Vegetable growers still weed by hand close to seedlings, where a hoe would cut the crop. They need a four-wheeled, battery-electric field robot that straddles one raised bed, finds young weeds and kills them with a laser. Trained attendants in laser goggles walk beside it, through dust, showers and soft furrows.

At the headland it must turn about its own centre and move sideways to the next bed. A person on either side must be able to stop it, and it must then hold on a slope without power. It travels between farms by van.

The maker is a small sheet-metal and machine shop with two fitters, building ten a year. No piece may need its own die or mould.

| Item | Target or limit |
|---|---|
| Wheel tracks | 1,500 mm between centres |
| Bed | 1.0 m wide, top 120 to 180 mm above the furrow |
| Clearance under rigid parts, level ground | at least 170 mm |
| Overall, ready to work | at most 2.1 m long, 2.3 m wide |
| Mass | at most 250 kg |
| Travel speed | at least 1 km/h |
| Slope | 10 % in soft soil |
| Uneven ground | one wheel 150 mm high, all four still loaded |
| Weeded band | at least 150 mm wide, movable by hand across 180 mm |
| Dose | 8 J per weed within 0.5 s |
| Direct beam | inside the machine's footprint, however it is aimed |
| Gap under side screening | at most 50 mm |
| Battery | 25.6 V; 8 h at an average of 500 W |
| Transport | sections at most 600 mm wide, parted with hand tools |
| Electrics | dry in rain and splashed mud |

## Design

**What the furrow asks of each wheel**

I size everything at the mass limit. 250 kg puts 250 × 9.81 / 4 = 613 N on each wheel. For soft soil I assume a rolling resistance of 0.15. With the 10 % slope, the robot needs 2,453 × 0.25 = 613 N of push. On a 590 mm tyre that is 45 N m per wheel. A wheel that slides sideways at a friction of 0.6 pushes 368 N at the ground, and this load sizes most of the structure.

**Where the body goes, and how four wheels stay down**

One box over the bed would take the laser's space and carry the batteries high. I split it into two cabinets in line with the wheels, one over each furrow. Each is 405 long, 216 wide and reaches from 192 to 755 mm above ground. Between them is an open frame for the laser, the bay. With a wheelbase of 1,230 the robot is 1,820 long over its tyres.

On a rigid frame, a 150 mm step lifts a wheel. Three wheels at 50 N m push 3 × 50 / 0.295 = 508 N, short of 613. Sprung legs would keep contact, but the laser's height would move with every load. So each side gets a rocker beam, pivoted on its cabinet, and a differential bar ties the two so that the body keeps their mean pitch. The step tilts one beam by asin(150 / 1,230) = 7°, which is 3.5° at each rocker. Rubber pads allow 12°.

The bar is two flat arms, 10 mm thick, on an upright pin at the front. Its links meet the beams' posts 121 mm above the rocker axis. A geared differential would need a shaft across the bay. The price of the bar is softness: the links slope, so they also bend the arms. I estimate about 1° of body pitch on the 10 % slope, still to be tested. The camera beside the scanner therefore aims each shot afresh.

**Carrying the side load**

The yoke over each cabinet takes 2 × 368 = 736 N from the ground, 729 mm below its pin. That moment puts 2.1 kN up on one cheek and down on the other. At the row of countersunk screws the yoke sees about 300 N m: 2.1 kN at 105 mm and the 736 N at 155 mm, less the weight. In 8 mm plate, less the screw heads, that is about 280 MPa. S235 would yield and so would 6 mm of S355, so it is 8 mm S355 in the cold-forming grade. Each of the two M6 screws on the lifting side pulls about 5.6 kN, or 280 MPa. They thread into bosses welded through the beam, as its 3 mm wall would hold only three turns.

The beam is 80 × 80 × 3 tube. Weight bends it to about 20 MPa, so strength doesn't set its size. It has to hold the milled steering heads and the cables.

**One leg, used four times**

A fork round the wheel would need a second side and a second bearing housing, so the leg is one-sided. It is welded from 3 mm S355 to a 90 × 60 section, at about 60 MPa under side load. Its arm reaches back over the tyre, so the steering axis runs through the tyre's middle. With the kingpin over the leg, 112 mm to one side, the drive alone would twist the steering by 169 N × 0.112 m = 19 N m. Scrubbing the tyre at standstill takes about 0.6 × 613 × 0.05 = 18 N m. The motor gives 26 N m, which covers the scrub but not both.

Two 32006 taper rollers hold the kingpin. A raised screw head meets a stop pin beyond 165° each way, which saves the cables and still allows spot turns and sideways travel. All four legs use the same pieces; only one rear leg has its steering motor turned by 120°. The front ones stand inboard of their wheels and the rear ones outboard.

**Drive and parking**

One gear motor serves both jobs: 24 V, 22 rpm, 26 N m rated and 60 N m peak. Straight on the axle it would miss the 45 N m. A 12 to 24 tooth chain gives about 50 N m after losses, and 11 rpm × π × 0.59 m = 1.2 km/h. The chain pulls 60 / 0.0184 = 3.3 kN at peak, against a breaking load of 8.9 kN. It runs inside the leg, and a jack screw tensions it.

The worm is 42 % efficient, so the wheel can't drive it backward. That parks the robot without brakes. The axle steps down to 20 mm for the bought wheel hub, where side load and weight give about 190 MPa in 42CrMo4. That leaves out the notches of the sharp step and the keyway, so the fatigue life must be worked out before release.

**The laser and its light**

A 20 W, 450 nm diode gives 10 J in half a second. Two galvanometer mirrors steer it. It fires within 8° of mirror turn, which is 16° of beam. With the head at its lowest over the highest bed, the throw is 270 mm and the band is 2 × 270 × 0.287 = 155 mm.

A powered gantry could cover the whole bed, but it adds motors and moving cables. The brief allows setting by hand, so the head slides 217 mm across on two rods and 80 mm in height. Thumb screws in steel collars hold it, so their force stays out of the printed guide block. Laser, scanner and camera share one 8 mm plate, so they keep their places to each other.

A plate with a 37 × 19 mm opening sits under the window. At its edge, with the head at the top over the lowest bed, the beam lands 18.5 / 58 × 440 = 140 mm fore or aft of the centre. The curtains stand at about 175. Across the bed it stays well inside the wheel tracks.

The side curtains hang 570 mm from the centre, beyond the bed's edge, where a hem at 155 mm, as over the bed, would be 155 − 50 = 105 mm too high. Out there the cloth hangs down to 45 mm above the furrow. The head's top stop keeps the beam inside it, at 388 + 9.5 / 28 × 485 = 553 mm from the centre at most; a stop 50 mm higher would let it reach 570. With one wheel 150 mm high the machine leans 75 / 1,500 = 5 %, and 595 mm of loose cloth would swing in 30 mm. So three springy strips of glass-fibre laminate, 20 × 2 mm, stand behind the cloth on each side. Cloth and strips weigh about 0.3 kg a side, and 5 % of that, 0.15 N, bends the strips by 0.15 × 580³ / (8 × 20,000 × 40) = 4.6 mm. Wind presses harder: a breeze of 3 m/s puts about 0.6 × 3² × 0.35 × 0.6 = 1.1 N on a side, which could bend them by 1.1 / 0.15 × 4.6 = 34 mm, into the beam's reach.

**Power and cables**

Each cabinet holds a 25.6 V, 100 Ah battery, 5.1 kWh in all. The loads aren't equal: the +y side feeds the laser, scanner and lamps, 141 W. If the wheels share the remaining 300 W or so, that side draws 291 W and lasts 2,560 / 291 = 8.8 h.

One 10 mm loom per corner arches from the cabinet's back wall into the beam, with slack for rocking. It ends at a plug in the beam's end. Spare turns of lead beyond the nose let the leg steer. Stop buttons sit on the front nose of one side and the rear nose of the other. Either one drops the motor controllers' enable, both contactors and the laser.

**Making and fitting ten a year**

Sheet and plate are laser-cut, bent and welded. Tubes and bars are sawn and drilled in jigs. Axles and kingpins are turned; steering heads and axle housings are milled from aluminium. The guide block and handle are printed in PETG. The curtains are cut from cloth, folded cold and sewn, and their strips are sawn from laminate. Wheels, motors, bearings, clamps, optics and most electrics are bought.

The fitters build the bay, then clamp a cabinet to each end. Fit bolts and cam levers stand in reamed holes there, so the corners can't rack. The legs go into the beams, the yokes drop over the rocker pins, and the differential comes last, shimmed to about 0.2 mm of end play. A steering motor comes off with its leg in place, and the electronics plate leaves through the cabinet door once the battery is out.

**Check**

Whatever this list calls missed must be mended before release.

- Tracks and bed: met. Wheels at 1,500; the leg feet are 1,216 apart and 220 above ground.
- Clearance: met, 192 mm under the cabinets. Only the curtains and their springy strips hang lower.
- Overall: met, at most about 1.83 m long and 2.10 m wide as the wheels turn.
- Mass: met on paper, 222 kg estimated.
- Speed: met, 1.2 km/h. Slope: met by calculation, 50 N m against 45; soil to be tested.
- Uneven ground: met, 3.5° of 12°.
- Spot turn and sideways travel: met, 165° each way.
- Stopping from either side: met. Holding on a slope: to be tested, as vibration can make a worm creep.
- Band: met, 155 mm at worst, movable by 217, but all on one half of the bed.
- Dose: 10 J at the diode; to be tested at the leaf, after mirror and window losses. Finding young weeds isn't shown and needs trials in the crop.
- Direct beam: met. Guarding from above: missed. The bay is open above the head and has no guard switch, so hands can reach the beam, and scattered light makes the goggles essential. A hood must close it, and both the hood and the lid over the other half need guard switches in the laser's interlock. Still to be worked out are the hood's shape round the handle, the leads and the swinging differential arms, and the switches' places and wiring. The model has neither hood nor switches.
- Screening gap: met on level ground. Over the lowest bed the gap is 35 mm, and on the highest the hems drag. Beyond the bed's edge the cloth ends 45 mm above the furrow. With one wheel 150 mm high, that side's cloth rises 75 × 1,320 / 1,500 = 66 mm and the gap is 111 mm. As the machine also pitches, it is about 120 mm at the corner by that wheel and 108 mm over the edge of the lowest bed: missed. The cloth must hang lower all round, and stand further out at the sides, as the beam spreads on its way down. In wind the strips have 566 − 553 = 13 mm before they meet the beam, against the 34 mm above, so they must be made stiffer and then tested.
- Battery: met at 500 W with new batteries, 8.8 h on the busier side; the real average is to be tested. Below 8 × 291 / 2,560 = 91 % of its capacity that side falls short, so a larger battery or a more even split of the loads must be worked out.
- Transport: met for width, about 505 mm over the cable loops, and for hand tools, as spanners free the fit bolts, cam levers and links. Ten leads run from the bay, or across it, to sealed grommets, so each has a sealed plug in the bay. Each side weighs about 96 kg, so it wants a hoist, with slings round its beam fore and aft of the cabinet. Slings and props must come with the machine, and its manual must have the props hold both sides and the bay before the clamps are opened, as a side alone stands on two wheels in line. None of these is drawn or written yet.
- Dry electrics: missed at the laser head, whose laser, fan, scanner motors and camera stand unsealed in the open bay. The hood must keep rain off them too, and they need sealed cases against mud. The front camera, lamp bars, gear motors, stop buttons, display and its push buttons are exposed too and have no sealing specified, so sealed ones must be ordered. The cabinets are to be tested. The floor drains are open to dust and need filters.
- Ten a year without dies or moulds: met. The curtains' corners and hems are folded cold and sewn, as setting them hot would take a form.

design.py (build123d, millimetres) builds the pieces and their assembly, and ends with product, the parts list, where each made piece names the folder of its shop programs. Part 1 of 5:

FILE: design.py
"""Four-wheeled laser weeding robot: four steered and driven legs, two rocker beams tied by a differential bar
two cabinets, and a curtained bay with a scanning laser head. It drives toward -x."""
import math
from collections import defaultdict
from contextlib import contextmanager

from build123d import *


# ---------------------------------------------------------------- standard sizes
PITCH = {3: 0.5, 4: 0.7, 5: 0.8, 6: 1, 8: 1.25}  # ISO 261, coarse
CLEAR = {3: 3.4, 4: 4.5, 5: 5.5, 6: 6.6, 8: 9}  # ISO 273, medium
SLIP = 0.2  # room a side where one fabricated piece slides into another
GAUGED = 0.15  # the same between cheeks that are welded on a gauge block
CLINCH = {4: (5.4, 7.9), 5: (6.4, 8.7)}  # self-clinching nuts: hole and body
LEAD_IN, WASHER_T = 0.5, 1.6
RUNNING = 0.02  # off a shank that slides into a reamed hole
BORE_GRIP, SHAFT_GRIP = 0.02, 0.01  # ISO 286 seats for bearings and dowels: N7 under size, k5 over size
DRILL_POINT = 118
X, Y, Z = Vector(1, 0, 0), Vector(0, 1, 0), Vector(0, 0, 1)
UP = (Align.CENTER, Align.CENTER, Align.MIN)
DOWN = (Align.CENTER, Align.CENTER, Align.MAX)

# ---------------------------------------------------------------- chassis
WHEELBASE, TRACK = 1230, 1500
TYRE_D, TYRE_W, BEAD_D, RIM_W = 590, 100, 406, 84  # ETRTO 102-406
KNOB_H, KNOB_ROWS, SPOKES = 4, 40, 36
HUB_W, HUB_BORE = 135, 20
AXLE_Z = TYRE_D / 2
BEAM, BEAM_WALL, BEAM_R, BEAM_Z = 80, 3, 6, 800  # EN 10219 square tube, and the height of its underside
SEAM = 33  # from the kingpin back to the tube's end
BEAM_L = WHEELBASE - 2 * SEAM
BEAM_TOP = BEAM_Z + BEAM

# ---------------------------------------------------------------- leg: z from the ground, y from the kingpin
LEG_W, LEG_T, COVER_T = 90, 3, 2
LEG_IN, LEG_OUT, ARM_END = -82, -142, 53
LEG_FOOT, ARM_LOW, ARM_TOP = 220, 730, 790
KNEE_OUT, KNEE_IN = 48, 28  # the two 45 degree bevels
LEG_ROOM = LEG_W - 2 * LEG_T
COVER_DEEP, COVER_SCREW_IN, KNEE_COVER_L = 22, 13, 36
COVER_SCREW_Z = (355, 505, 662)
BLOCK_BELOW, BLOCK_ABOVE, BLOCK_BOSS, BLOCK_BOSS_D = 69, 32, 10.5, 62  # the axle housing, and its boss toward the wheel
BLOCK_SCREW_OFF, BLOCK_SCREW_Z = 16, (245, 288)
CHAIN_ROOM, CHAIN_DEEP, SPROCKET_W = 17, 47, 16  # the housing's slot, its depth under the axle, and the hub between the bearings
CHAIN_DRAIN = 8  # from the slot's floor into the leg's open foot
BALL_BORE, BALL_OD, BALL_W, TWIN_W, BALL_SHOULDER = 25, 52, 15, 20.6, 46  # bearing 6205 and, beside the wheel, double-row bearing 3205
AXLE_COLLAR, SEAL_W, BALL_RING_GROOVE = 32, 7, 55  # DIN 3760, 32 x 52 x 7, and DIN 472, 52 x 2
AXLE_TAIL, AXLE_THREAD, AXLE_PITCH, AXLE_THREAD_L, WHEEL_NUT_H = 5, 16, 1.5, 21, 16
CLIP_GROOVE, CLIP_SLOT, CLIP_T = 23.9, 1.3, 1.2  # DIN 471, 25 x 1.2
WHEEL_KEY, SPROCKET_KEY = (6, 6, 50), (8, 7, 16)  # DIN 6885, A and B
WHEEL_KEY_Y, WHEEL_KEY_SINK, SPROCKET_KEY_SINK = -36, 3.5, 4
CHAIN_PITCH, CHAIN_ROLLER, CHAIN_LINKS, TOOTH_W = 9.525, 6.35, 82, 5.3  # ISO 606, 06B-1: 8.9 kN, against 1.4 kN at the motor's rated torque
SMALL_TEETH, BIG_TEETH, SMALL_L, SMALL_HUB, SPROCKET_HUB = 12, 24, 20, 25, 32
MOTOR_Z = AXLE_Z + 304
MOTOR_PCD, MOTOR_SHAFT, MOTOR_SHAFT_L, MOTOR_KEY = 50.8, 14, 49.5, 5
MOTOR_NOSE, MOTOR_NOSE_L, MOTOR_JOURNAL, MOTOR_COLLAR = 28, 25.5, 17, 30  # its output bearing sits in a nose, close behind the sprocket's teeth
NOSE_RING, NOSE_RING_Z, NOSE_GROOVE = (24, 2), 23, (24.8, 2.7)  # ISO 3601 O-ring on that nose
CHAIN_Y = LEG_OUT + MOTOR_COLLAR + TOOTH_W / 2
WORM_OFF, WORM_DEEP, CAN_D, CAN_FROM, CAN_TO, GEAR_D = 44, 36, 61, 42, 150, 94
MOTOR_PLUG = Vector(-42, -24, -60)  # where its leads leave the gearbox cover
CHAIN_ADJUST = 4  # slots that take up the chain's slack
JACK_LUG, JACK_OFF, JACK_DROP, JACK_L = (16, 20, 8), 11, 32, 35  # a screw under the motor's nose sets the chain and bears its pull

# ---------------------------------------------------------------- steering
TAPER_BORE, TAPER_OD, TAPER_W, TAPER_CUP = 30, 55, 17, 13  # bearing 32006
MOTOR_PLATE_T, MOTOR_PLATE_BACK, MOTOR_SPACER = 6, 52, 20
HOUSING_Z = ARM_LOW + MOTOR_PLATE_T
ARM_PLATE_L, ARM_PLATE_T = 94, 5  # welded in under the arm's top
HOUSING_D, HOUSING_H = 78, ARM_TOP - LEG_T - ARM_PLATE_T - HOUSING_Z
SPIGOT_D, SPIGOT_H = 60, 11
RING_Z, RING_T, RING_GROOVE, RING_SLOT = 30.5, 2, 58, 2.15  # DIN 472, 55 x 2, between the two cups
HOUSING_BOLT_R, HOUSING_BOLT_ANGLE, FLAG_SPACER = 34.5, 35, 4
TIE_SCREW = (30, -42)  # two screws beside the head hold the motor plate, so that the motor comes off with the leg in place
FLANGE_D, FLANGE_T, FLANGE_BOLT_R = 58, 9, 23.5
FLANGE_SCREW_L = 18  # they end inside the kingpin's flange, clear of the seal that turns under it
PILOT_D, PILOT_H, KINGPIN_SHOULDER, KINGPIN_HOLLOW = 25, 3, 38, 20
NUT_H, KINGPIN_PITCH, KINGPIN_RELIEF = 7, 1.5, 3  # DIN 981, KM6
TAB_T, TAB_W, TAB_FLOOR = 1.25, 5, 12.4  # DIN 5406, MB6, and its slot in the kingpin
STEER_CLOCK = 25  # the steering motor's can, off the line of the arm
STEER_RANGE = 165
HEAD_Z = BEAM_Z + BEAM_WALL
HEAD_W = BEAM - 2 * BEAM_WALL - 2 * SLIP  # milled to suit the gauged bore of each lot of tube, whose mouth is cleared of its seam
HEAD_H = BEAM - 2 * BEAM_WALL - COVER_T - SLIP
HEAD_BACK, HEAD_TIP, NOSE_SLOPE = 100, 47, 33
HEAD_WALL, HEAD_FLOOR, HEAD_LIP, HEAD_LIP_X, HEAD_LIP_R = 10, 10, 4, 36, 6
HEAD_SCREW_X, HEAD_SCREW_OFF = (-47, -79), 22
TONGUE_L, TONGUE_W, TONGUE_SCREW = 26, 66, 13  # the cover's tongue passes between the tube's round corners
STOP_PIN_D, STOP_PIN_OUT, SENSOR_D, SENSOR_PITCH, SENSOR_NUT_H = 8, 7, 5, 0.5, 2.5
PLUG_X, PLUG_L, PLUG_W, PLUG_H = -78, 36, 44, 24  # the loom's plug inside the beam's end
STOP_AT, STOP_HOLE = 40, 16.2  # down the nose's slope; IEC 60947-5-1, 16 mm
DISPLAY_AT, DISPLAY_CUT, BUTTONS_AT, BUTTON_PITCH, BUTTON_HOLE = 32, (22, 44), 62, 17, 12.2

# ---------------------------------------------------------------- cabinet: its door faces -y
CAB_L, CAB_W, CAB_LOW, CAB_TOP, CAB_BEVEL, CAB_T = 405, 216, 192, 755, 23, 2
FLOOR_L, WALL_T, WALL_FLANGE = 300, 3, 27
SEALANT = 0.2  # between the shell and the back wall's flanges: room for the coat and a bed of MS polymer
RIVET_HOLE, RIVET_IN = 4.2, (WALL_T + WALL_FLANGE) / 2
RIVET_GRIP = {"Blind rivet": CAB_T + SEALANT + WALL_T, "Tray rivet": CAB_T + WALL_T}
RIVET_Z = [232 + 78 * k for k in range(7)]
DOOR_W, DOOR_TOP, DOOR_GAP, LATCH_Z, LATCH_HOLE, LATCH_FLATS = 340, 667, 4, 632, 19.3, 16.3
DOOR_LOW = CAB_LOW + CAB_T + 1  # its foot swings in over the floor as the door is unhooked
GASKET_T, GASKET_GAP, JAMB_W, JAMB_Z = 8, 5.5, 316, (216, 655)  # the foam, free and with the door shut
HOOK_W, HOOK_DROP, HOOK_LIFT = 200, 16, 3
RIB, RIB_T, RIB_L, RIB_X = 15, 3, 400, 140  # two angles keep the door flat on its gasket, and stand on the sill
FRONT_Y = -CAB_W / 2 + CAB_T  # inside of door and front
JAMB_Y = FRONT_Y + GASKET_GAP
WALL_Y = CAB_W / 2 - WALL_T  # inside of the back wall
GROMMET_HOLE, WALL_CABLE_X, WALL_LOOM_X, WALL_CABLE_Z, BEAM_CABLE_X = 20, 122, 92, 722, 30
LOOM_D, LOOM_BEND = 10, 34
POWER_LEAD = 7  # 10 mm2, 105 C: every lead that only the main fuse guards
GROMMET_BORE = {"Loom grommet": LOOM_D, "Bay grommet": 15}  # the first grips and seals its loom
KEY_AT, WARNING_AT = (132, -76), (164, -76)  # the laser's key switch and emission lamp, on the roof outside the beam
BATTERY, TRAY_Z, TRAY_TOP, TRAY_FRONT, TRAY_FLANGE = (275, 160, 235), 203, 340, -86, 24
TRAY_W = BATTERY[0] + 2 * CAB_T + 1
TRAY_RIVET_X = TRAY_W / 2 + 12
TRAY_RIVET_Z = [220 + 36 * k for k in range(4)]
STRAP_W, STRAP_FOOT, TERMINAL_X = 40, 26, 100
GRIP, GRIP_AT, GRIP_BAR = (110, 38), (79, 10), 7  # the battery's two carrying handles, folded down toward the door
BATTERY_FRONT = WALL_Y - BATTERY[1]
BATTERY_TOP = TRAY_Z + CAB_T + BATTERY[2]
STRAP_SCREW_Y, STRAP_SCREW_Z = BATTERY_FRONT - 17, BATTERY_TOP + 17
WALL_BAR, WALL_BAR_X, WALL_BAR_Z = (50, 356, 10), 168, 552  # backs each pair of forks and carries the mounting plate
PANEL_W, PANEL_H, PANEL_T, PANEL_Z = 360, 230, 6, 587  # mounting plate, which leaves through the door on end
PANEL_SCREW_X, PANEL_SCREW_OFF = 152, 70
PANEL_SCREWS = [(a * PANEL_SCREW_X, WALL_BAR_Z + b * PANEL_SCREW_OFF - PANEL_Z) for a in (-1, 1) for b in (-1, 1)]
EAR = 12  # each unit stands on a base with one screw ear a side
UNITS = {  # size of the case, and its places on the mounting plate
    "Motor controller": ((70, 60, 26), [(-128, 78), (128, 78)]),
    "Contactor": ((44, 44, 52), [(0, 90)]),
    "Isolator": ((48, 48, 44), [(-25, -88)]),
    "Fuse holder": ((60, 26, 26), [(-104, -95)]),
    "Fuse block": ((40, 30, 30), [(42, 46)]),
    "Charging socket": ((46, 24, 20), [(-40, 46)]),
    "Computer": ((120, 110, 62), [(85, -40)]),
    "Laser driver": ((120, 52, 38), [(85, -5)]),
    "Scanner driver": ((120, 52, 38), [(85, -78)]),
}
BOARD, BOARD_AT, BOARD_HOLES, BOARD_STAND, BOARD_PLUG_H = (130, 90, 1.6), (-95, -17), (120, 80), 10, 6
SUPPLY_HEADER_H = 12  # the supply header is taller than the others
BOARD_PLUGS = {"supply": (-42, -37), "lamps": (-14, -37), "unit": (14, -37), "link": (42, -37), "key": (52, -22), "corner 1": (-38, 37), "coil": (0, 37), "corner 2": (38, 37)}

# ---------------------------------------------------------------- rocker and differential
PIVOT_Z = 729
YOKE_W, YOKE_T, YOKE_R, YOKE_FLAT, YOKE_SPAN, YOKE_LOW, YOKE_CORNER = 128, 8, 12, 88, 242, 702, 14
YOKE_SCREWS = [(x, y) for x in (-50, 50) for y in (-20, 20)]
BOSS_D, BOSS_CHAMFER = 12, 15  # tapped bosses for the yoke, welded through the beam and dressed flush
PIN_D, BUSH_OD, BUSH_L, BUSH_FLANGE, BUSH_T = 25, 28, 20, 35, 1.5
PIVOT_BOSS_D, PIVOT_BOSS_BORE, PIVOT_BOSS_L = 40, 26, 32
PIVOT_END = YOKE_SPAN / 2 - BUSH_T - SLIP
PIN_SCREW_D, PIN_SCREW_L = 10, 16  # ISO 7379: its shoulder fits the yoke and the pin's end, and bears the shear
PAD, PAD_X = (30, 60, 6), 161  # rubber stops under the beam
POST_D, POST_Z, LINK_Y = 20, 850, 600
BALL_D, BALL_STAND, BALL_STUD, EYE_D, EYE_W, EYE_L = 18, 14, 22, 26, 7, 42
TOP_BALL_W, LINK_STUD_L, LINK_STUD_IN, GUSSET = 12, 45, 19, 27
LINK_D, LINK_L, LINK_TAP = 14, 156, 20
ARM_T, ARM_JOIN_Z, ARM_W, ARM_END_R, ARM_TAIL_R, ARM_SWEEP, LOCK_PIN_Y = 10, 772, 70, 13, 24, 20, 55
LOCK_HOLE, STUD_HOLE = 8, 8.15  # the lock pins' holes are reamed H7
BAR_PIN_D, BAR_PIN_BASE, FLANGE_BEARING_H, FLANGE_BEARING_PITCH = 12, 20, 11, 42
BAR_PLAY, BAR_SHIMS, SHIM_BORE, SHIM_OD = 0.2, (0.5, 1), BAR_PIN_D + 0.06, 18  # DIN 988 rings under the cap washer, the thickest on top, are picked at assembly to leave this end play

# ---------------------------------------------------------------- bay
MEMBER_X, MEMBER_Z, MEMBER_W, MEMBER_H, MEMBER_WALL, MEMBER_R = 163, 683, 30, 50, 4, 5
SLEEVE_D, SLEEVE_CHAMFER = 13, 17  # welded through the tube at each bolt and dressed flush, so that it can't be crushed
FIT_HOLE, LEVER_HOLE, BOLT_HOLE = 9, 8, 8.4  # H7 for the DIN 609 fit bolt and the cam lever's plain shank, which bear the roll moment in shear
MEMBER_TOP, MEMBER_LOW = MEMBER_Z + MEMBER_H / 2, MEMBER_Z - MEMBER_H / 2
WALL_FACE = TRACK / 2 - CAB_W / 2
MEMBER_L = 2 * (WALL_FACE - GAUGED)  # its ends butt the cabinets
FORK_T, FORK_L, FORK_Z, FORK_R, FORK_TAB = 4, 67, (640, 724), 14, 50
FORK_SLOT, FORK_SLOT_AT = (5, 34), (7, 688)
FORK_X = [MEMBER_X + side * (MEMBER_W / 2 + GAUGED + FORK_T / 2) for side in (-1, 1)]
LEVER_AT, FORK_BOLT_AT, FORK_SPARE_AT = (598, 678), (620, 696), (597, 712)  # y and z
SADDLE_W, SADDLE_T, SADDLE_TOP, SADDLE_R, SADDLE_BOLT_Y = 80, 4, 722, 10, -16
SADDLE_SCREWS = [(y, z) for y in (8, 23) for z in (-7, 7)]
SADDLE_HALF = MEMBER_W / 2 + SLIP + SADDLE_T
LID_Y, LID_T, LID_DROP = (-570, -44), 2, 14
CLOTH_T, CLOTH_R, CURTAIN_X, CURTAIN_Y, CURTAIN_LOW, CURTAIN_CORNER, CURTAIN_LAP, CURTAIN_HEM = 1, 2, 177, 570, 155, 45, 20, 27
CURTAIN_INSET, END_LAP = CLOTH_T, 110  # where two panels lap; at the bay's ends they reach past the middle
SIDE_LOW, SIDE_FROM = 45, 505  # beyond the bed's edge the curtains hang down to the furrow
STAY = (598, 20, 2)  # springy strips behind the side curtains
BATTEN, BATTEN_Y, BATTEN_PITCH = (16, 500, 3), 262, 225
RAIL_T, RAIL_L, RAIL_TAB, RAIL_OUT, RAIL_LOW, RAIL_SCREW_Y = 2, 260, 172, 582, 630, 576  # carries the curtains across each end of the bay
END_BATTEN_Z, END_BATTEN_PITCH = 640, 90
LAMP_L, LAMP_Y, LAMP_Z, LAMP_SCREWS = 380, 316, 670, 364
CAMERA_BRACKET_LOW, CAMERA_TILT, CAMERA_SHELF, CAMERA_SCREW = 650, 30, 38, 25
TRIPOD_D, TRIPOD_PITCH = 6.35, 1.27  # ISO 1222, 1/4-20 UNC
ROD_D, ROD_WALL, CROSS_ROD_Z, GUIDE_ROD_Z = 16, 2, 696, 676
CROSS_ROD_Y, GUIDE_ROD_OFF, COLLAR_Y = (85, 548), 62, (455, 487)
CLAMP_T, CLAMP_D, CLAMP_L, CLAMP_SCREWS = 6, 26, 28, 38
CROSS_ROD_L = 2 * (MEMBER_X - MEMBER_W / 2 - CLAMP_T)
GUIDE_ROD_L = CROSS_ROD_Y[1] - CROSS_ROD_Y[0] + CLAMP_L + 2
LASER_AT = Vector(0, 261, 575)  # the optical plate's underside, over the scanner, which lies on the bay's centre line
GUIDE_BLOCK, GUIDE_X, GUIDE_LOW, GUIDE_BORE = (150, 127, 35), 20, 660, 17
SLIDE_BUSH, SET_COLLAR, BOND = (18, 15), (28, 12), 0.1  # ISO 3547 bushes and DIN 705 collars, bonded into the block while on their rods
UPRIGHT_X, UPRIGHT_Y, UPRIGHT_LONG, UPRIGHT_SHORT, HEAD_RISE = 36, 35, 370, 233, 0  # the head is drawn at its top stop, which keeps the beam inside the side curtains
HANDLE, HANDLE_LOW, HANDLE_BEVEL, HANDLE_RIM, HANDLE_CLAMP_Z = (30, 128, 89), 775, 26, 13, 24
OPTIC_PLATE_X, OPTIC_PLATE_W, OPTIC_PLATE_T = (-150, 108), 110, 8
SCAN_BLOCK, SCAN_H, SCAN_ROOM_D, SCAN_ROOF, BEAM_DROP, MIRROR_GAP = 90, 62, 64, 30, 45, 30
MIRROR_Y = -21  # of the first mirror; it keeps the scanned beam clear of the window's rim
GALVO_D, GALVO_L, GALVO_NOSE, MIRROR, MIRROR_RANGE = 22, 50, 16, (18, 30), 20
FIRING_RANGE = 8  # the laser fires within this turn of each mirror: 235 x 218 on the bed; from the head's top stop the beam passes 21 inside the hems
BEAM_STOP, BEAM_STOP_R, BEAM_STOP_T = (37, 19), 4, 3  # an opening that passes this field, and in still air keeps the beam off the curtains at any turn of the mirrors
GALVO_SET = (-22, 37)  # its two set screws: z of the first, x of the second
SCAN_SCREWS = [(x, y) for x in (-36, 36) for y in (-36, 36)]
SCAN_DOWEL_X, DOWEL_D, LASER_NOSE = 36, 4, 12
DOWEL_SLOT = (5, DOWEL_D + RUNNING, 9)  # one dowel places the scanner block in a reamed hole; the other clocks it in this slot, which points at the first
GLASS_D, GLASS_T, GLASS_GASKET, WINDOW_RING_D, WINDOW_RING_H, WINDOW_BOLT_R = 72, 3, 1, 96, 8, 42.5
LASER_BODY, LASER_SCREWS = (100, 40, 66), [(x, y + MIRROR_Y) for x in (-135, -70) for y in (-12, 12)]
HEAD_CAMERA_AT, HEAD_CAMERA_SCREWS = (86, -26), 20


# ================================================================ helpers
def polar(r, angle):
    return r * math.cos(math.radians(angle)), r * math.sin(math.radians(angle))


def circle_of(r, first, count):
    return [polar(r, first + 360 * k / count) for k in range(count)]


def at(point, way=Z, x=None):
    """A place whose z axis points along way."""
    return Location(Plane(origin=Vector(point), z_dir=Vector(way), x_dir=Vector(x) if x else X if abs(Vector(way).X) < 0.9 else Y))


def outline(*corners):
    """A polygon's face; a corner (x, y, r) is rounded."""
    with BuildSketch(mode=Mode.PRIVATE) as sketch:
        with BuildLine():
            Polyline(*[corner[:2] for corner in corners], close=True)
        make_face()
        for x, y, r in [corner for corner in corners if len(corner) > 2]:
            fillet(sketch.vertices().sort_by_distance((x, y, 0))[0], r)
    face = sketch.sketch.face()
    return face if face.normal_at().Z > 0 else -face


def bent(points, t, r=None):
    """Section of a bent sheet, t thick, that lies to the left of the line through points; r is the inside radius."""
    r, points = r or t, [Vector(p) for p in points]
    left = [Z.cross((b - a).normalized()) for a, b in zip(points, points[1:])]
    near, far = [], []
    for p, a, b in zip(points, [left[0], *left], [*left, left[-1]]):
        q, turn = p + (a + b) * (t / (1 + a.dot(b))), a.cross(b).Z
        radii = ((), ()) if abs(turn) < 1e-6 else ((r + t,), (r,)) if turn > 0 else ((r,), (r + t,))
        near.append((p.X, p.Y, *radii[0]))
        far.append((q.X, q.Y, *radii[1]))
    return outline(*near, *reversed(far))


def turned(*profile):
    """The half section (radius, z) of a round piece, ready to revolve about z."""
    return Plane.XZ * outline(*profile)


def holes(points, along, d, depth, **how):
    """A row of a hole table. how: tap=True; blind=True (depth is that of the thread); sink=head diameter; ream=True; floor=True (it doesn't go through)."""
    return [dict(at=Vector(p), along=Vector(along), d=d, depth=depth, **how) for p in points]


def core_of(hole):
    """Diameter and depth of the drilled part of a blind tapped hole."""
    pitch = PITCH[hole["d"]]
    return round(round((hole["d"] - pitch) / 0.05) * 0.05, 2), hole["depth"] + 3 * pitch


def drill(table):
    """Cuts the holes of a table from the piece that is being built."""
    cutters = []
    for hole in table:
        r, depth = hole["d"] / 2, hole["depth"]
        mouth = [(hole["sink"] / 2, 0), (r, hole["sink"] / 2 - r)] if hole.get("sink") else [(r, 0)]
        end = [(0, depth)]
        if hole.get("blind"):
            core, deep = core_of(hole)
            end = [(core / 2, depth), (core / 2, deep), (0, deep + core / 2 / math.tan(math.radians(DRILL_POINT / 2)))]
        cutters.append(at(hole["at"], hole["along"]) * Solid.revolve(turned((0, 0), *mouth, (r, depth), *end), 360, Axis.Z))
    add(cutters, mode=Mode.SUBTRACT)


# ================================================================ made pieces: leg
LEG_LINE = [(ARM_END, ARM_LOW), (ARM_END, ARM_TOP), (LEG_OUT + KNEE_OUT, ARM_TOP), (LEG_OUT, ARM_TOP - KNEE_OUT), (LEG_OUT, LEG_FOOT), (LEG_IN, LEG_FOOT)]
KNEE = at((0, LEG_IN + KNEE_IN / 2, ARM_LOW - KNEE_IN / 2), (0, 1, 1))  # middle of the inner bevel
KNEE_SCREW = (KNEE * Pos(0, -COVER_SCREW_IN, 0)).position
COVER_SCREWS = [(LEG_IN - COVER_SCREW_IN, z) for z in COVER_SCREW_Z] + [(KNEE_SCREW.Y, KNEE_SCREW.Z)]
BLOCK_SCREWS = [(CHAIN_Y + side * BLOCK_SCREW_OFF, z) for side in (-1, 1) for z in BLOCK_SCREW_Z]
HOUSING_BOLTS = circle_of(HOUSING_BOLT_R, HOUSING_BOLT_ANGLE, 4)
MOTOR_BOLTS = circle_of(MOTOR_PCD / 2, 0, 3)
DRIVE_MOTOR = at((0, LEG_OUT, MOTOR_Z), Y, -X)
TIE_SCREWS = [(side * TIE_SCREW[0], side * TIE_SCREW[1]) for side in (-1, 1)]
LEG_BACK_HOLES = holes([(x, y, ARM_TOP) for x, y in HOUSING_BOLTS + TIE_SCREWS], -Z, CLEAR[5], LEG_T)


def make_leg_side():
    with BuildPart() as side:
        with BuildSketch():
            add(outline(LEG_LINE[0], *[(y, z, 2 * LEG_T) for y, z in LEG_LINE[1:-1]], LEG_LINE[-1], (LEG_IN, ARM_LOW - KNEE_IN, LEG_T), (LEG_IN + KNEE_IN, ARM_LOW, LEG_T)))
            with Locations(*COVER_SCREWS):
                Circle(CLEAR[4] / 2, mode=Mode.SUBTRACT)
            with Locations(*BLOCK_SCREWS):
                Circle(CLEAR[6] / 2, mode=Mode.SUBTRACT)
        extrude(amount=LEG_T)
    return side.part


def make_leg_back():
    """One strip from the arm's end over the knee to the foot, welded between the two sides."""
    with BuildPart() as back:
        extrude(Plane.YZ * bent(LEG_LINE, LEG_T), LEG_ROOM / 2, both=True)
        drill(holes([(0, 0, ARM_TOP)], -Z, SPIGOT_D + 2 * SLIP, LEG_T) + LEG_BACK_HOLES)
        with BuildSketch(Plane(DRIVE_MOTOR)):
            SlotCenterToCenter(CHAIN_ADJUST, MOTOR_NOSE + 2 * SLIP, rotation=90)
            with Locations(*MOTOR_BOLTS):
                SlotCenterToCenter(CHAIN_ADJUST, CLEAR[6], rotation=90)
        extrude(amount=LEG_T, mode=Mode.SUBTRACT)
    return back.part


JACK_LUG_HOLES = holes([(0, JACK_OFF, 0)], -Z, 6, JACK_LUG[2], tap=True)


def make_jack_lug():
    """Welded to the inside of the leg's back, at y = 0."""
    with BuildPart() as lug:
        Box(*JACK_LUG, align=(Align.CENTER, Align.MIN, Align.MAX))
        drill(JACK_LUG_HOLES)
    return lug.part


ARM_PLATE_HOLES = holes([(x, y, ARM_PLATE_T) for x, y in HOUSING_BOLTS + TIE_SCREWS], -Z, CLEAR[5], ARM_PLATE_T)


def make_arm_plate():
    with BuildPart() as plate:
        with BuildSketch():
            RectangleRounded(LEG_ROOM, ARM_PLATE_L, 3)
            Circle(SPIGOT_D / 2 + SLIP, mode=Mode.SUBTRACT)
        extrude(amount=ARM_PLATE_T)
        drill(ARM_PLATE_HOLES)
    return plate.part


COVER_HALF, BLOCK_HALF = LEG_ROOM / 2 - SLIP, LEG_ROOM / 2 - GAUGED
COVER_LINE = [(COVER_HALF, -COVER_DEEP), (COVER_HALF, 0), (-COVER_HALF, 0), (-COVER_HALF, -COVER_DEEP)]


def cover_holes(heights):
    return [hole for side in (-1, 1) for hole in holes([(side * COVER_HALF, -COVER_SCREW_IN, z) for z in heights], -side * X, CLINCH[4][0], COVER_T)]


LEG_COVER_HOLES, KNEE_COVER_HOLES = cover_holes(COVER_SCREW_Z), cover_holes([0])


def make_leg_cover():
    low = AXLE_Z + BLOCK_ABOVE + 1
    with BuildPart() as cover:
        extrude(Plane.XY.offset(low) * bent(COVER_LINE, COVER_T), ARM_LOW - KNEE_IN - low)
        drill(LEG_COVER_HOLES)
    return cover.part


def make_knee_cover():
    with BuildPart() as cover:
        extrude(bent(COVER_LINE, COVER_T), KNEE_COVER_L / 2, both=True)
        drill(KNEE_COVER_HOLES)
    return cover.part


BALL_SEAT, BALL_JOURNAL = BALL_OD - BORE_GRIP, BALL_BORE + SHAFT_GRIP
AXLE_SHOULDER = CHAIN_Y + SPROCKET_W / 2 + TWIN_W
AXLE_GROOVE = CHAIN_Y - SPROCKET_W / 2 - BALL_W
BLOCK_BACK, BLOCK_FRONT = LEG_OUT + LEG_T, LEG_IN + BLOCK_BOSS
AXLE_HOUSING_HOLES = [hole for side in (-1, 1) for hole in holes([(side * BLOCK_HALF, z - AXLE_Z, y) for y, z in BLOCK_SCREWS], -side * X, 6, 11, tap=True, blind=True)]
AXLE_HOUSING_DRAIN = holes([(0, -BLOCK_BELOW, CHAIN_Y)], Y, CHAIN_DRAIN, BLOCK_BELOW - CHAIN_DEEP + CHAIN_DRAIN / 2)


def make_axle_housing():
    """One bore for both bearings and the seal; z runs along the axle from the middle of the wheel, y is up."""
    r, groove = BALL_SEAT / 2, AXLE_SHOULDER + RING_SLOT
    with BuildPart() as housing:
        with BuildSketch(Plane.XY.offset(BLOCK_BACK)):
            with Locations((0, (BLOCK_ABOVE - BLOCK_BELOW) / 2)):
                RectangleRounded(2 * BLOCK_HALF, BLOCK_ABOVE + BLOCK_BELOW, 2)
        extrude(amount=LEG_IN - BLOCK_BACK)
        with Locations((0, 0, LEG_IN)):
            Cylinder(BLOCK_BOSS_D / 2, BLOCK_BOSS, align=UP)
        revolve(turned((0, BLOCK_BACK), (BALL_SHOULDER / 2, BLOCK_BACK), (BALL_SHOULDER / 2, AXLE_GROOVE), (r, AXLE_GROOVE), (r, AXLE_SHOULDER), (BALL_RING_GROOVE / 2, AXLE_SHOULDER),
                       (BALL_RING_GROOVE / 2, groove), (r, groove), (r, BLOCK_FRONT - LEAD_IN), (r + LEAD_IN, BLOCK_FRONT), (0, BLOCK_FRONT)), mode=Mode.SUBTRACT)
        with BuildSketch(Plane.YZ):  # the chain's slot
            with Locations((0, CHAIN_Y)):
                SlotOverall(2 * CHAIN_DEEP, CHAIN_ROOM)
        extrude(amount=BLOCK_HALF, both=True, mode=Mode.SUBTRACT)
        drill(AXLE_HOUSING_HOLES + AXLE_HOUSING_DRAIN)
    return housing.part


AXLE_END, AXLE_STEP = AXLE_GROOVE - AXLE_TAIL, HUB_W / 2 - 2
AXLE_TIP = HUB_W / 2 + AXLE_THREAD_L - 2
AXLE_SEAT, AXLE_RELIEF = HUB_BORE - 0.04, (AXLE_THREAD - 2.3, 3)
AXLE_KEYWAYS = [(CHAIN_Y, BALL_BORE / 2 - SPROCKET_KEY_SINK, (*SPROCKET_KEY[:2], SPROCKET_KEY[0] + SPROCKET_KEY[2])), (WHEEL_KEY_Y, HUB_BORE / 2 - WHEEL_KEY_SINK, WHEEL_KEY)]
AXLE_INNER = [(BALL_JOURNAL / 2 - LEAD_IN, AXLE_END), (BALL_JOURNAL / 2, AXLE_END + LEAD_IN), (BALL_JOURNAL / 2, AXLE_SHOULDER), (AXLE_COLLAR / 2 - LEAD_IN, AXLE_SHOULDER), (AXLE_COLLAR / 2, AXLE_SHOULDER + 1)]
AXLE_OUTER = [(AXLE_THREAD / 2 - 1.2, AXLE_TIP), (AXLE_THREAD / 2, AXLE_TIP - 1.2), (AXLE_THREAD / 2, AXLE_STEP), (AXLE_SEAT / 2 - 1, AXLE_STEP), (AXLE_SEAT / 2, AXLE_STEP - 1),
              (AXLE_SEAT / 2, -HUB_W / 2), (AXLE_COLLAR / 2 - LEAD_IN, -HUB_W / 2), (AXLE_COLLAR / 2, -HUB_W / 2 - LEAD_IN)]


def make_axle():
    """Along z, from the middle of the wheel."""
    with BuildPart() as axle:
        revolve(turned((0, AXLE_END), *AXLE_INNER, *reversed(AXLE_OUTER), (0, AXLE_TIP)))
        for root, low, wide in ((CLIP_GROOVE, AXLE_GROOVE - CLIP_SLOT, CLIP_SLOT), (AXLE_RELIEF[0], AXLE_STEP, AXLE_RELIEF[1])):
            revolve(turned((root / 2, low), (AXLE_COLLAR, low), (AXLE_COLLAR, low + wide), (root / 2, low + wide)), mode=Mode.SUBTRACT)
        for z, floor, (wide, high, long) in AXLE_KEYWAYS:
            with BuildSketch(Plane.YZ.offset(floor)):
                with Locations((0, z)):
                    SlotOverall(long, wide, rotation=90)
            extrude(amount=high, mode=Mode.SUBTRACT)
    return axle.part


def pitch_radius(teeth):
    return CHAIN_PITCH / 2 / math.sin(math.pi / teeth)


def tip_radius(teeth):
    return round(pitch_radius(teeth) + 0.3 * CHAIN_ROLLER, 1)


def tooth_gap(teeth):
    """ISO 606 gap on +x: points along the roller's seat and up one flank, past the tips."""
    seat, flank, half = 0.505 * CHAIN_ROLLER, 0.12 * CHAIN_ROLLER * (teeth + 2), 70 - 45 / teeth
    roller = Vector(pitch_radius(teeth), 0)
    centre = roller + Vector(polar(seat + flank, 180 - half))
    on_flank = [centre + Vector(polar(flank, -half + math.degrees(run / flank))) for run in (0, 2, 4)]
    return roller - X * seat, *on_flank


def tooth_gaps(teeth):
    floor, end, mid, tip = tooth_gap(teeth)
    with BuildSketch(mode=Mode.PRIVATE) as gap:
        with BuildLine():
            ThreePointArc(end, mid, tip)
            Line(tip, (tip.X + 2, 0))
            mirror(about=Plane.XZ)
            ThreePointArc(end, floor, (end.X, -end.Y))
        make_face()
    return [Rot(0, 0, 360 * k / teeth) * gap.sketch.face() for k in range(teeth)]


TOOTH_EASE = (3, 0.8)  # the teeth narrow toward their tips
SPROCKET_BORE, SPROCKET_KEY_TOP = BALL_BORE, BALL_BORE / 2 + 3.3
SPROCKET_BOSS = 42  # the hub steps down from this to touch the bearings' inner rings only
SPROCKET_FACE = [(SPROCKET_HUB / 2, SPROCKET_W / 2), (SPROCKET_HUB / 2, SPROCKET_W / 2 - 1), (SPROCKET_BOSS / 2, SPROCKET_W / 2 - 1), (SPROCKET_BOSS / 2, TOOTH_W / 2),
                 (tip_radius(BIG_TEETH) - TOOTH_EASE[0], TOOTH_W / 2), (tip_radius(BIG_TEETH), TOOTH_W / 2 - TOOTH_EASE[1])]


def make_wheel_sprocket():
    half = [(SPROCKET_BORE / 2, SPROCKET_W / 2 - LEAD_IN), (SPROCKET_BORE / 2 + LEAD_IN, SPROCKET_W / 2), *SPROCKET_FACE]
    with BuildPart() as sprocket:
        revolve(turned(*half, *[(r, -z) for r, z in reversed(half)]))
        extrude(tooth_gaps(BIG_TEETH), TOOTH_W, both=True, mode=Mode.SUBTRACT)
        with Locations((SPROCKET_KEY_TOP / 2, 0, 0)):
            Box(SPROCKET_KEY_TOP, SPROCKET_KEY[0], SPROCKET_W, mode=Mode.SUBTRACT)
    return sprocket.part


# ================================================================ made pieces: steering
CUP_SEAT, CONE_JOURNAL = TAPER_OD - BORE_GRIP, TAPER_BORE + SHAFT_GRIP
HOUSING_HOLES = holes([(x, y, HOUSING_H) for x, y in HOUSING_BOLTS], -Z, 5, 20, tap=True, blind=True)
HOUSING_TOP = HOUSING_H + SPIGOT_H
HOUSING_OUTSIDE = [(SPIGOT_D / 2 - LEAD_IN, HOUSING_TOP), (SPIGOT_D / 2, HOUSING_TOP - LEAD_IN), (SPIGOT_D / 2, HOUSING_H), (HOUSING_D / 2 - LEAD_IN, HOUSING_H), (HOUSING_D / 2, HOUSING_H - LEAD_IN), (HOUSING_D / 2, 0)]
RING_GROOVE_Z = RING_Z + (RING_T - RING_SLOT) / 2


def make_steering_housing():
    r, low, high = CUP_SEAT / 2, RING_GROOVE_Z, RING_GROOVE_Z + RING_SLOT
    with BuildPart() as housing:
        revolve(turned(*HOUSING_OUTSIDE, (r + LEAD_IN, 0), (r, LEAD_IN), (r, low), (RING_GROOVE / 2, low), (RING_GROOVE / 2, high), (r, high), (r, HOUSING_TOP - LEAD_IN), (r + LEAD_IN, HOUSING_TOP)))
        drill(HOUSING_HOLES)
    return housing.part


STEER_MOTOR_Z = ARM_LOW - MOTOR_SPACER
SHOULDER_Z = HOUSING_Z + RING_Z + RING_T + TAPER_W - HEAD_Z  # along the kingpin, from the top of its flange
NUT_Z = HOUSING_Z + RING_Z - TAPER_W - HEAD_Z
THREAD_END = STEER_MOTOR_Z + MOTOR_COLLAR + 0.5 - HEAD_Z
SOCKET_TOP = THREAD_END + 22
SOCKET_D, MOTOR_KEY_TOP = MOTOR_SHAFT, MOTOR_SHAFT / 2 + 2.3
FLANGE_BOLTS = circle_of(FLANGE_BOLT_R, 45, 4)
KINGPIN_HOLES = holes([(x, y, 0) for x, y in FLANGE_BOLTS], -Z, 6, FLANGE_T, tap=True)
KINGPIN_SHANK = [(TAPER_BORE / 2 - 1, THREAD_END), (TAPER_BORE / 2, THREAD_END + 1), (TAPER_BORE / 2, NUT_Z + 1),
                 (CONE_JOURNAL / 2, NUT_Z + 2), (CONE_JOURNAL / 2, SHOULDER_Z), (KINGPIN_SHOULDER / 2 - LEAD_IN, SHOULDER_Z), (KINGPIN_SHOULDER / 2, SHOULDER_Z + 1),
                 (KINGPIN_SHOULDER / 2, -FLANGE_T), (FLANGE_D / 2 - LEAD_IN, -FLANGE_T), (FLANGE_D / 2, LEAD_IN - FLANGE_T)]
KINGPIN_TOP = [(PILOT_D / 2 - 0.02 - LEAD_IN, PILOT_H), (PILOT_D / 2 - 0.02, PILOT_H - LEAD_IN), (PILOT_D / 2 - 0.02, 0), (FLANGE_D / 2, 0)]
KINGPIN_ROOT = TAPER_BORE - 2.3


def make_kingpin():
    with BuildPart() as pin:
        revolve(turned((SOCKET_D / 2, THREAD_END + LEAD_IN), (SOCKET_D / 2 + LEAD_IN, THREAD_END), *KINGPIN_SHANK, *reversed(KINGPIN_TOP), (KINGPIN_HOLLOW / 2, PILOT_H), (KINGPIN_HOLLOW / 2, SOCKET_TOP), (SOCKET_D / 2, SOCKET_TOP)))
        revolve(turned((KINGPIN_ROOT / 2, NUT_Z), (FLANGE_D, NUT_Z), (FLANGE_D, NUT_Z + KINGPIN_RELIEF), (KINGPIN_ROOT / 2, NUT_Z + KINGPIN_RELIEF)), mode=Mode.SUBTRACT)
        with Locations((MOTOR_KEY_TOP / 2, 0, THREAD_END)):
            Box(MOTOR_KEY_TOP, MOTOR_KEY, SOCKET_TOP - THREAD_END, align=UP, mode=Mode.SUBTRACT)
        with BuildSketch(Plane.YZ.offset(-TAB_FLOOR)):  # for the tab washer
            with Locations((0, THREAD_END)):
                SlotCenterToCenter(2 * (NUT_Z - THREAD_END), TAB_W, rotation=90)
        extrude(amount=-TAB_W, mode=Mode.SUBTRACT)
        drill(KINGPIN_HOLES)
    return pin.part


STEER_MOTOR_TURN = 180 + STEER_CLOCK
STEER_BOLTS = circle_of(MOTOR_PCD / 2, STEER_MOTOR_TURN, 3)
MOTOR_PLATE_BORE = holes([(0, 0, 0)], Z, MOTOR_NOSE, MOTOR_PLATE_T, sink=MOTOR_NOSE + 2 * LEAD_IN)
MOTOR_PLATE_HOLES = (holes([(x, y, MOTOR_PLATE_T) for x, y in TIE_SCREWS], -Z, 5, MOTOR_PLATE_T, tap=True)
                     + holes([(x, y, MOTOR_PLATE_T) for x, y in STEER_BOLTS], -Z, CLEAR[6], MOTOR_PLATE_T, sink=13.5))


def make_motor_plate():
    """It fills the arm's opening, whose walls take the motor's torque, and shuts the housing round the O-ring on the motor's nose."""
    front = ARM_END - LEG_T - 2 * SLIP
    with BuildPart() as plate:
        with BuildSketch():
            with Locations((0, (front - MOTOR_PLATE_BACK) / 2)):
                RectangleRounded(LEG_ROOM - 2 * SLIP, front + MOTOR_PLATE_BACK, 5)
        extrude(amount=MOTOR_PLATE_T)
        drill(MOTOR_PLATE_BORE + MOTOR_PLATE_HOLES)
    return plate.part


NOSE_DROP = (HEAD_TIP + SEAM) * math.tan(math.radians(NOSE_SLOPE))
HEAD_LINE = [(-HEAD_BACK, 0), (HEAD_TIP, 0), (HEAD_TIP, HEAD_H - NOSE_DROP), (-SEAM, HEAD_H, 3), (-HEAD_BACK, HEAD_H)]
HEAD_SCREWS = [(x, BEAM / 2 - BEAM_WALL + side * HEAD_SCREW_OFF) for x in HEAD_SCREW_X for side in (-1, 1)]
STOP_PIN_AT, SENSOR_AT = HOUSING_BOLTS[0], HOUSING_BOLTS[2]
PLUG_SCREWS = [(PLUG_X, side * 17) for side in (-1, 1)]
HEAD_SIDE_HOLES = {side: holes([(x, side * HEAD_W / 2, z) for x, z in HEAD_SCREWS], -side * Y, 6, HEAD_WALL, tap=True) for side in (-1, 1)}
HEAD_FLOOR_HOLES = (holes([(x, y, 0) for x, y in FLANGE_BOLTS], Z, CLEAR[6], HEAD_FLOOR) + holes([(*STOP_PIN_AT, 0)], Z, STOP_PIN_D - BORE_GRIP, HEAD_FLOOR, ream=True)
                    + holes([(*SENSOR_AT, 0)], Z, SENSOR_D, HEAD_FLOOR, tap=True, pitch=SENSOR_PITCH) + holes([(x, y, 0) for x, y in PLUG_SCREWS], Z, 4, HEAD_FLOOR, tap=True))
HEAD_EDGE, HEAD_TOP_EDGE = 3, 1.5  # chamfers that clear the tube's inside corners up to R4.2
PILOT_SEAT = PILOT_H + 0.5


def make_steering_head():
    """From the kingpin's axis on its underside; +x points to the tip of the nose."""
    with BuildPart() as head:
        extrude(Plane.XZ * outline(*HEAD_LINE), HEAD_W / 2, both=True)
        for z, edge in ((0, HEAD_EDGE), (HEAD_H, HEAD_TOP_EDGE)):
            with BuildSketch(Plane.YZ):
                with Locations(*[(side * HEAD_W / 2, z) for side in (-1, 1)]):
                    RegularPolygon(edge, 4)
            extrude(amount=HEAD_BACK, both=True, mode=Mode.SUBTRACT)
        with Locations((0, 0, HEAD_FLOOR)):
            Box(2 * HEAD_BACK, HEAD_W - 2 * HEAD_WALL, HEAD_H, align=UP, mode=Mode.SUBTRACT)
        with BuildSketch(Plane.XY.offset(HEAD_LIP)):  # the mouth that the cables leave by
            with Locations((HEAD_LIP_X, 0)):
                RectangleRounded(HEAD_TIP, HEAD_W - 2 * HEAD_WALL, HEAD_LIP_R, align=(Align.MIN, Align.CENTER))
        extrude(amount=HEAD_FLOOR, mode=Mode.SUBTRACT)
        Cylinder(PILOT_D / 2, PILOT_SEAT, align=UP, mode=Mode.SUBTRACT)
        drill(HEAD_SIDE_HOLES[-1] + HEAD_SIDE_HOLES[1] + HEAD_FLOOR_HOLES)
    return head.part


NOSE_FACE = Pos(-SEAM, 0, HEAD_H) * Rot(0, NOSE_SLOPE, 0) * Pos(0, 0, COVER_T)  # outside of the slope, x running down it
NOSE_COVER_HOLES = holes([(-SEAM - TONGUE_SCREW, 0, HEAD_H + COVER_T)], -Z, CLINCH[4][0], COVER_T)
BUTTONS = [(BUTTONS_AT, k * BUTTON_PITCH) for k in (-1, 0, 1)]


def make_nose_cover():
    with BuildPart() as cover:
        extrude(Plane.XZ * bent([(-SEAM - TONGUE_L, HEAD_H), (-SEAM, HEAD_H), (HEAD_TIP, HEAD_H - NOSE_DROP)], COVER_T), HEAD_W / 2 - 0.5, both=True)
        with Locations(*[NOSE_FACE * Pos(3, side * (TONGUE_W + HEAD_W) / 2, 0) for side in (-1, 1)]):
            Box(2 * TONGUE_L, HEAD_W, 2 * TONGUE_L, align=(Align.MAX, Align.CENTER, Align.CENTER), mode=Mode.SUBTRACT)
        drill(NOSE_COVER_HOLES)
    return cover.part


def make_stop_cover():
    with BuildPart() as cover:
        add(make_nose_cover())
        with BuildSketch(Plane(NOSE_FACE)):
            with Locations((STOP_AT, 0)):
                Circle(STOP_HOLE / 2)
        extrude(amount=-COVER_T, mode=Mode.SUBTRACT)
    return cover.part


def make_display_cover():
    with BuildPart() as cover:
        add(make_nose_cover())
        with BuildSketch(Plane(NOSE_FACE)):
            with Locations((DISPLAY_AT, 0)):
                RectangleRounded(*DISPLAY_CUT, 1)
            with Locations(*BUTTONS):
                Circle(BUTTON_HOLE / 2)
        extrude(amount=-COVER_T, mode=Mode.SUBTRACT)
    return cover.part


# ================================================================ made pieces: beam, rocker, differential
BEAM_HOLES = ([hole for side in (-1, 1) for hole in holes([(end * (WHEELBASE / 2 + x), side * BEAM / 2, z + BEAM_WALL - BEAM / 2) for end in (-1, 1) for x, z in HEAD_SCREWS], -side * Y, CLEAR[6], BEAM_WALL)]
              + holes([(end * (BEAM_L / 2 - TONGUE_SCREW), 0, BEAM / 2) for end in (-1, 1)], -Z, CLEAR[4], BEAM_WALL)
              + [hole for side in (-1, 1) for hole in holes([(x, y, side * BEAM / 2) for x, y in YOKE_SCREWS], -side * Z, BOSS_D + 0.1, BEAM_WALL, sink=BOSS_CHAMFER)]
              + holes([(end * BEAM_CABLE_X, 0, -BEAM / 2) for end in (-1, 1)], Z, GROMMET_HOLE, BEAM_WALL))


def make_beam():
    with BuildPart() as beam:
        with BuildSketch(Plane.YZ):
            RectangleRounded(BEAM, BEAM, BEAM_R)
            RectangleRounded(BEAM - 2 * BEAM_WALL, BEAM - 2 * BEAM_WALL, BEAM_R - BEAM_WALL, mode=Mode.SUBTRACT)
        extrude(amount=BEAM_L / 2, both=True)
        drill(BEAM_HOLES)
    return beam.part


YOKE_HIGH = BEAM_TOP - PIVOT_Z
YOKE_KNEE = YOKE_HIGH - (YOKE_SPAN - YOKE_FLAT) / 2
YOKE_HOLES = holes([(x, y, YOKE_HIGH + YOKE_T) for x, y in YOKE_SCREWS], -Z, CLEAR[6], YOKE_T, sink=13.5)
YOKE_PIN_HOLES = [hole for side in (-1, 1) for hole in holes([(0, side * (YOKE_SPAN / 2 + YOKE_T), 0)], -side * Y, PIN_SCREW_D, YOKE_T, ream=True)]


def make_yoke():
    """From the middle of the rocker pin."""
    half = [(-YOKE_SPAN / 2, YOKE_LOW - PIVOT_Z), (-YOKE_SPAN / 2, YOKE_KNEE), (-YOKE_FLAT / 2, YOKE_HIGH)]
    with BuildPart() as yoke:
        extrude(Plane.YZ * bent(half + [(-y, z) for y, z in reversed(half)], YOKE_T, YOKE_R), YOKE_W / 2, both=True)
        fillet(yoke.edges().filter_by(Axis.Y).group_by(Axis.Z)[0], YOKE_CORNER)
        drill(YOKE_PIN_HOLES + YOKE_HOLES)
    return yoke.part


POST_ROOT = YOKE_FLAT / 2 + BEAM_TOP - POST_Z + YOKE_T * math.sqrt(2)  # where its axis meets the yoke's slope
POST_L = TRACK / 2 - LINK_Y - TOP_BALL_W / 2 - POST_ROOT
POST_HOLES = holes([(0, POST_L, 0)], -Y, 8, LINK_STUD_IN + 2, tap=True, blind=True)


def make_link_post():
    with BuildPart() as post:
        with BuildSketch(Plane.XZ.offset(POST_D)):
            Circle(POST_D / 2)
        extrude(amount=-POST_L - POST_D)
        split(bisect_by=Plane(origin=(0, 0, 0), z_dir=(0, 1, 1)))
        drill(POST_HOLES)
    return post.part

def make_post_gusset():
    """In the corner between the post's underside and the yoke's slope."""
    with BuildPart() as gusset:
        extrude(outline((0, 0, 1), (GUSSET, -GUSSET, 1), (GUSSET, 0, 1)), YOKE_T / 2, both=True)
    return gusset.part


YOKE_BOSS_HOLES = holes([(0, 0, 0)], -Z, 6, 15, tap=True, blind=True)


def make_yoke_boss():
    with BuildPart() as boss:
        Cylinder(BOSS_D / 2, BEAM, align=DOWN)
        drill(YOKE_BOSS_HOLES)
    return boss.part


ROCKER_PIN_D = PIN_D - 0.05
PIN_SOCKET = PIN_SCREW_L - YOKE_T + 1  # deeper than the shoulder, so that the screw's head clamps the yoke
ROCKER_PIN_HOLES = [hole for end in (-1, 1) for hole in holes([(0, 0, end * YOKE_SPAN / 2)], -end * Z, 8, 24, tap=True, blind=True)]


def make_rocker_pin():
    with BuildPart() as pin:
        Cylinder(ROCKER_PIN_D / 2, YOKE_SPAN)
        chamfer(pin.edges().filter_by(GeomType.CIRCLE), LEAD_IN)
        drill(ROCKER_PIN_HOLES)
        for hole in ROCKER_PIN_HOLES:
            drill(holes([hole["at"]], hole["along"], PIN_SCREW_D, PIN_SOCKET, sink=PIN_SCREW_D + 2 * LEAD_IN))
    return pin.part


BUSH_SEAT = BUSH_L + 2
PIVOT_BOSS_INSIDE = [(BUSH_OD / 2 + LEAD_IN, 0), (BUSH_OD / 2, -LEAD_IN), (BUSH_OD / 2, -BUSH_SEAT), (PIVOT_BOSS_BORE / 2, -BUSH_SEAT)]


def make_pivot_boss():
    """One is welded into the cabinet's front and jamb, one into its back wall; the pin holds them in line while the wall is riveted."""
    with BuildPart() as boss:
        revolve(turned((PIVOT_BOSS_D / 2, 0), *PIVOT_BOSS_INSIDE, (PIVOT_BOSS_BORE / 2, -PIVOT_BOSS_L), (PIVOT_BOSS_D / 2, -PIVOT_BOSS_L)))
    return boss.part


def make_rocker_pad():
    with BuildPart() as pad:
        with BuildSketch():
            RectangleRounded(*PAD[:2], 3)
        extrude(amount=PAD[2])
    return pad.part


LINK_HOLES = [hole for end in (-1, 1) for hole in holes([(0, 0, end * LINK_L / 2)], -end * Z, 8, LINK_TAP, tap=True, blind=True)]


def make_link_rod():
    with BuildPart() as rod:
        Cylinder(LINK_D / 2, LINK_L)
        drill(LINK_HOLES)
    return rod.part


ARM_HOLES = (holes([(0, side * LOCK_PIN_Y, ARM_T) for side in (-1, 1)], -Z, LOCK_HOLE, ARM_T, ream=True) + holes([(-ARM_SWEEP, LINK_Y, ARM_T)], -Z, STUD_HOLE, ARM_T)
             + holes([(0, side * FLANGE_BEARING_PITCH / 2, ARM_T) for side in (-1, 1)], -Z, 5, ARM_T, tap=True))


def make_differential_arm():
    with BuildPart() as arm:
        with BuildSketch():
            add(outline((ARM_W / 2, 0, 200), (ARM_END_R - ARM_SWEEP, LINK_Y + ARM_END_R, ARM_END_R - 1), (-ARM_END_R - ARM_SWEEP, LINK_Y + ARM_END_R, ARM_END_R - 1), (-ARM_W / 2, 0, 200),
                        (-ARM_TAIL_R, -LOCK_PIN_Y - ARM_TAIL_R, ARM_TAIL_R - 2), (ARM_TAIL_R, -LOCK_PIN_Y - ARM_TAIL_R, ARM_TAIL_R - 2)))
            Circle(BAR_PIN_D / 2 + 1, mode=Mode.SUBTRACT)
        extrude(amount=ARM_T)
        drill(ARM_HOLES)
    return arm.part


BAR_PIN_STEP = ARM_JOIN_Z - ARM_T - FLANGE_BEARING_H - SADDLE_TOP
BAR_PIN_L = BAR_PIN_STEP + 2 * (ARM_T + FLANGE_BEARING_H) + sum(BAR_SHIMS) + BAR_PLAY
BAR_PIN_LINE = [(BAR_PIN_D / 2 - 0.025 - LEAD_IN, BAR_PIN_L), (BAR_PIN_D / 2 - 0.025, BAR_PIN_L - LEAD_IN), (BAR_PIN_D / 2 - 0.025, BAR_PIN_STEP), (BAR_PIN_BASE / 2, BAR_PIN_STEP)]
BAR_PIN_HOLES = holes([(0, 0, BAR_PIN_L)], -Z, 6, 12, tap=True, blind=True) + holes([(0, 0, 0)], Z, 8, 15, tap=True, blind=True)


def make_bar_pin():
    with BuildPart() as pin:
        revolve(turned((0, BAR_PIN_L), *BAR_PIN_LINE, (BAR_PIN_BASE / 2, 0), (0, 0)))
        drill(BAR_PIN_HOLES)
    return pin.part


# ================================================================ made pieces: cabinet
def cabinet_line(inset=0):
    """The bevelled outline (x, z), counter-clockwise from the floor."""
    x, low, top, bevel = CAB_L / 2 - inset, CAB_LOW + inset, CAB_TOP - inset, CAB_BEVEL - inset * (2 - math.sqrt(2))
    half = [(x - bevel, low), (x, low + bevel), (x, top - bevel), (x - bevel, top)]
    return half + [(-x, z) for x, z in reversed(half)]


def rivet_holes(inset, depth, sides=(-1, 1)):
    """Down each side and in each upper bevel, from inset under the shell's outside."""
    y, (_, _, (x, low), (near, top), *_) = CAB_W / 2 - RIVET_IN, cabinet_line(inset)
    return [hole for side in sides for hole in holes([(side * x, y, z) for z in RIVET_Z], -side * X, RIVET_HOLE, depth)
            + holes([(side * (x + near) / 2, y, (low + top) / 2)], Vector(-side, 0, -1).normalized(), RIVET_HOLE, depth)]


def make_cabinet_shell():
    with BuildPart() as shell:
        extrude(Plane.XZ.offset(-CAB_W / 2) * bent([(FLOOR_L / 2, CAB_LOW), *cabinet_line(), (-FLOOR_L / 2, CAB_LOW)], CAB_T), CAB_W - CAB_T)
        drill(rivet_holes(0, CAB_T))
    return shell.part


def make_laser_cabinet_shell():
    with BuildPart() as shell:
        add(make_cabinet_shell())
        drill(holes([(x, y, CAB_TOP) for x, y in (KEY_AT, WARNING_AT)], -Z, STOP_HOLE, CAB_T))
    return shell.part


def make_cabinet_floor():
    with BuildPart() as floor:
        with BuildSketch():
            Rectangle(FLOOR_L, CAB_W - CAB_T)
            with GridLocations(FLOOR_L - 40, CAB_W - 80, 2, 2):
                Circle(3, mode=Mode.SUBTRACT)  # drains
        extrude(amount=CAB_T)
    return floor.part


def make_cabinet_front():
    x, top = DOOR_W / 2 + DOOR_GAP, DOOR_TOP + DOOR_GAP + 2
    with BuildPart() as front:
        with BuildSketch():
            add(outline((x, CAB_LOW), *[(*corner, 2 * CAB_T) for corner in cabinet_line()], (-x, CAB_LOW), (-x, top, 8), (x, top, 8)))
            with Locations((0, PIVOT_Z)):
                Circle(PIVOT_BOSS_D / 2 + 0.1, mode=Mode.SUBTRACT)
        extrude(amount=CAB_T)
    return front.part


def make_door_jamb():
    with BuildPart() as jamb:
        with BuildSketch():
            add(outline(*[(*corner, CAB_T) for corner in cabinet_line(CAB_T)]))
            with Locations((0, sum(JAMB_Z) / 2)):
                RectangleRounded(JAMB_W, JAMB_Z[1] - JAMB_Z[0], 6, mode=Mode.SUBTRACT)
            with Locations((0, PIVOT_Z)):
                Circle(PIVOT_BOSS_D / 2 + 0.1, mode=Mode.SUBTRACT)
        extrude(amount=CAB_T)
    return jamb.part


def make_door_gasket():
    low, top = DOOR_LOW, DOOR_TOP + DOOR_GAP + 1
    with BuildPart() as gasket:
        with BuildSketch():
            with Locations((0, (low + top) / 2)):
                RectangleRounded(DOOR_W + 2 * DOOR_GAP - 1, top - low, 8)
            with Locations((0, sum(JAMB_Z) / 2)):
                RectangleRounded(JAMB_W + 2, JAMB_Z[1] - JAMB_Z[0] + 2, 7, mode=Mode.SUBTRACT)
        extrude(amount=GASKET_T)
    return gasket.part


def make_door():
    with BuildPart() as door:
        with BuildSketch(mode=Mode.PRIVATE) as hole:  # double D, for the latch
            Circle(LATCH_HOLE / 2)
            Rectangle(LATCH_FLATS, LATCH_HOLE + 1, mode=Mode.INTERSECT)
        with BuildSketch():
            with Locations((0, (DOOR_LOW + DOOR_TOP) / 2)):
                RectangleRounded(DOOR_W, DOOR_TOP - DOOR_LOW, 4)
            with Locations((0, LATCH_Z)):
                add(hole.sketch, mode=Mode.SUBTRACT)
        extrude(amount=CAB_T)
    return door.part


def make_door_hook():
    """Reaches behind the jamb's sill, and holds the door's foot against the gasket."""
    reach = GASKET_GAP + CAB_T
    with BuildPart() as hook:
        extrude(Plane.YZ * bent([(0, 0), (reach, 0), (reach, -HOOK_DROP)], CAB_T), HOOK_W / 2, both=True)
    return hook.part


def make_door_rib():
    with BuildPart() as rib:
        extrude(outline((0, 0), (RIB, 0), (RIB, RIB_T), (RIB_T, RIB_T), (RIB_T, RIB), (0, RIB)), RIB_L)
    return rib.part


BACK_WALL_HOLES = holes([(0, WALL_Y, STRAP_SCREW_Z)], Y, CLINCH[5][0], WALL_T)
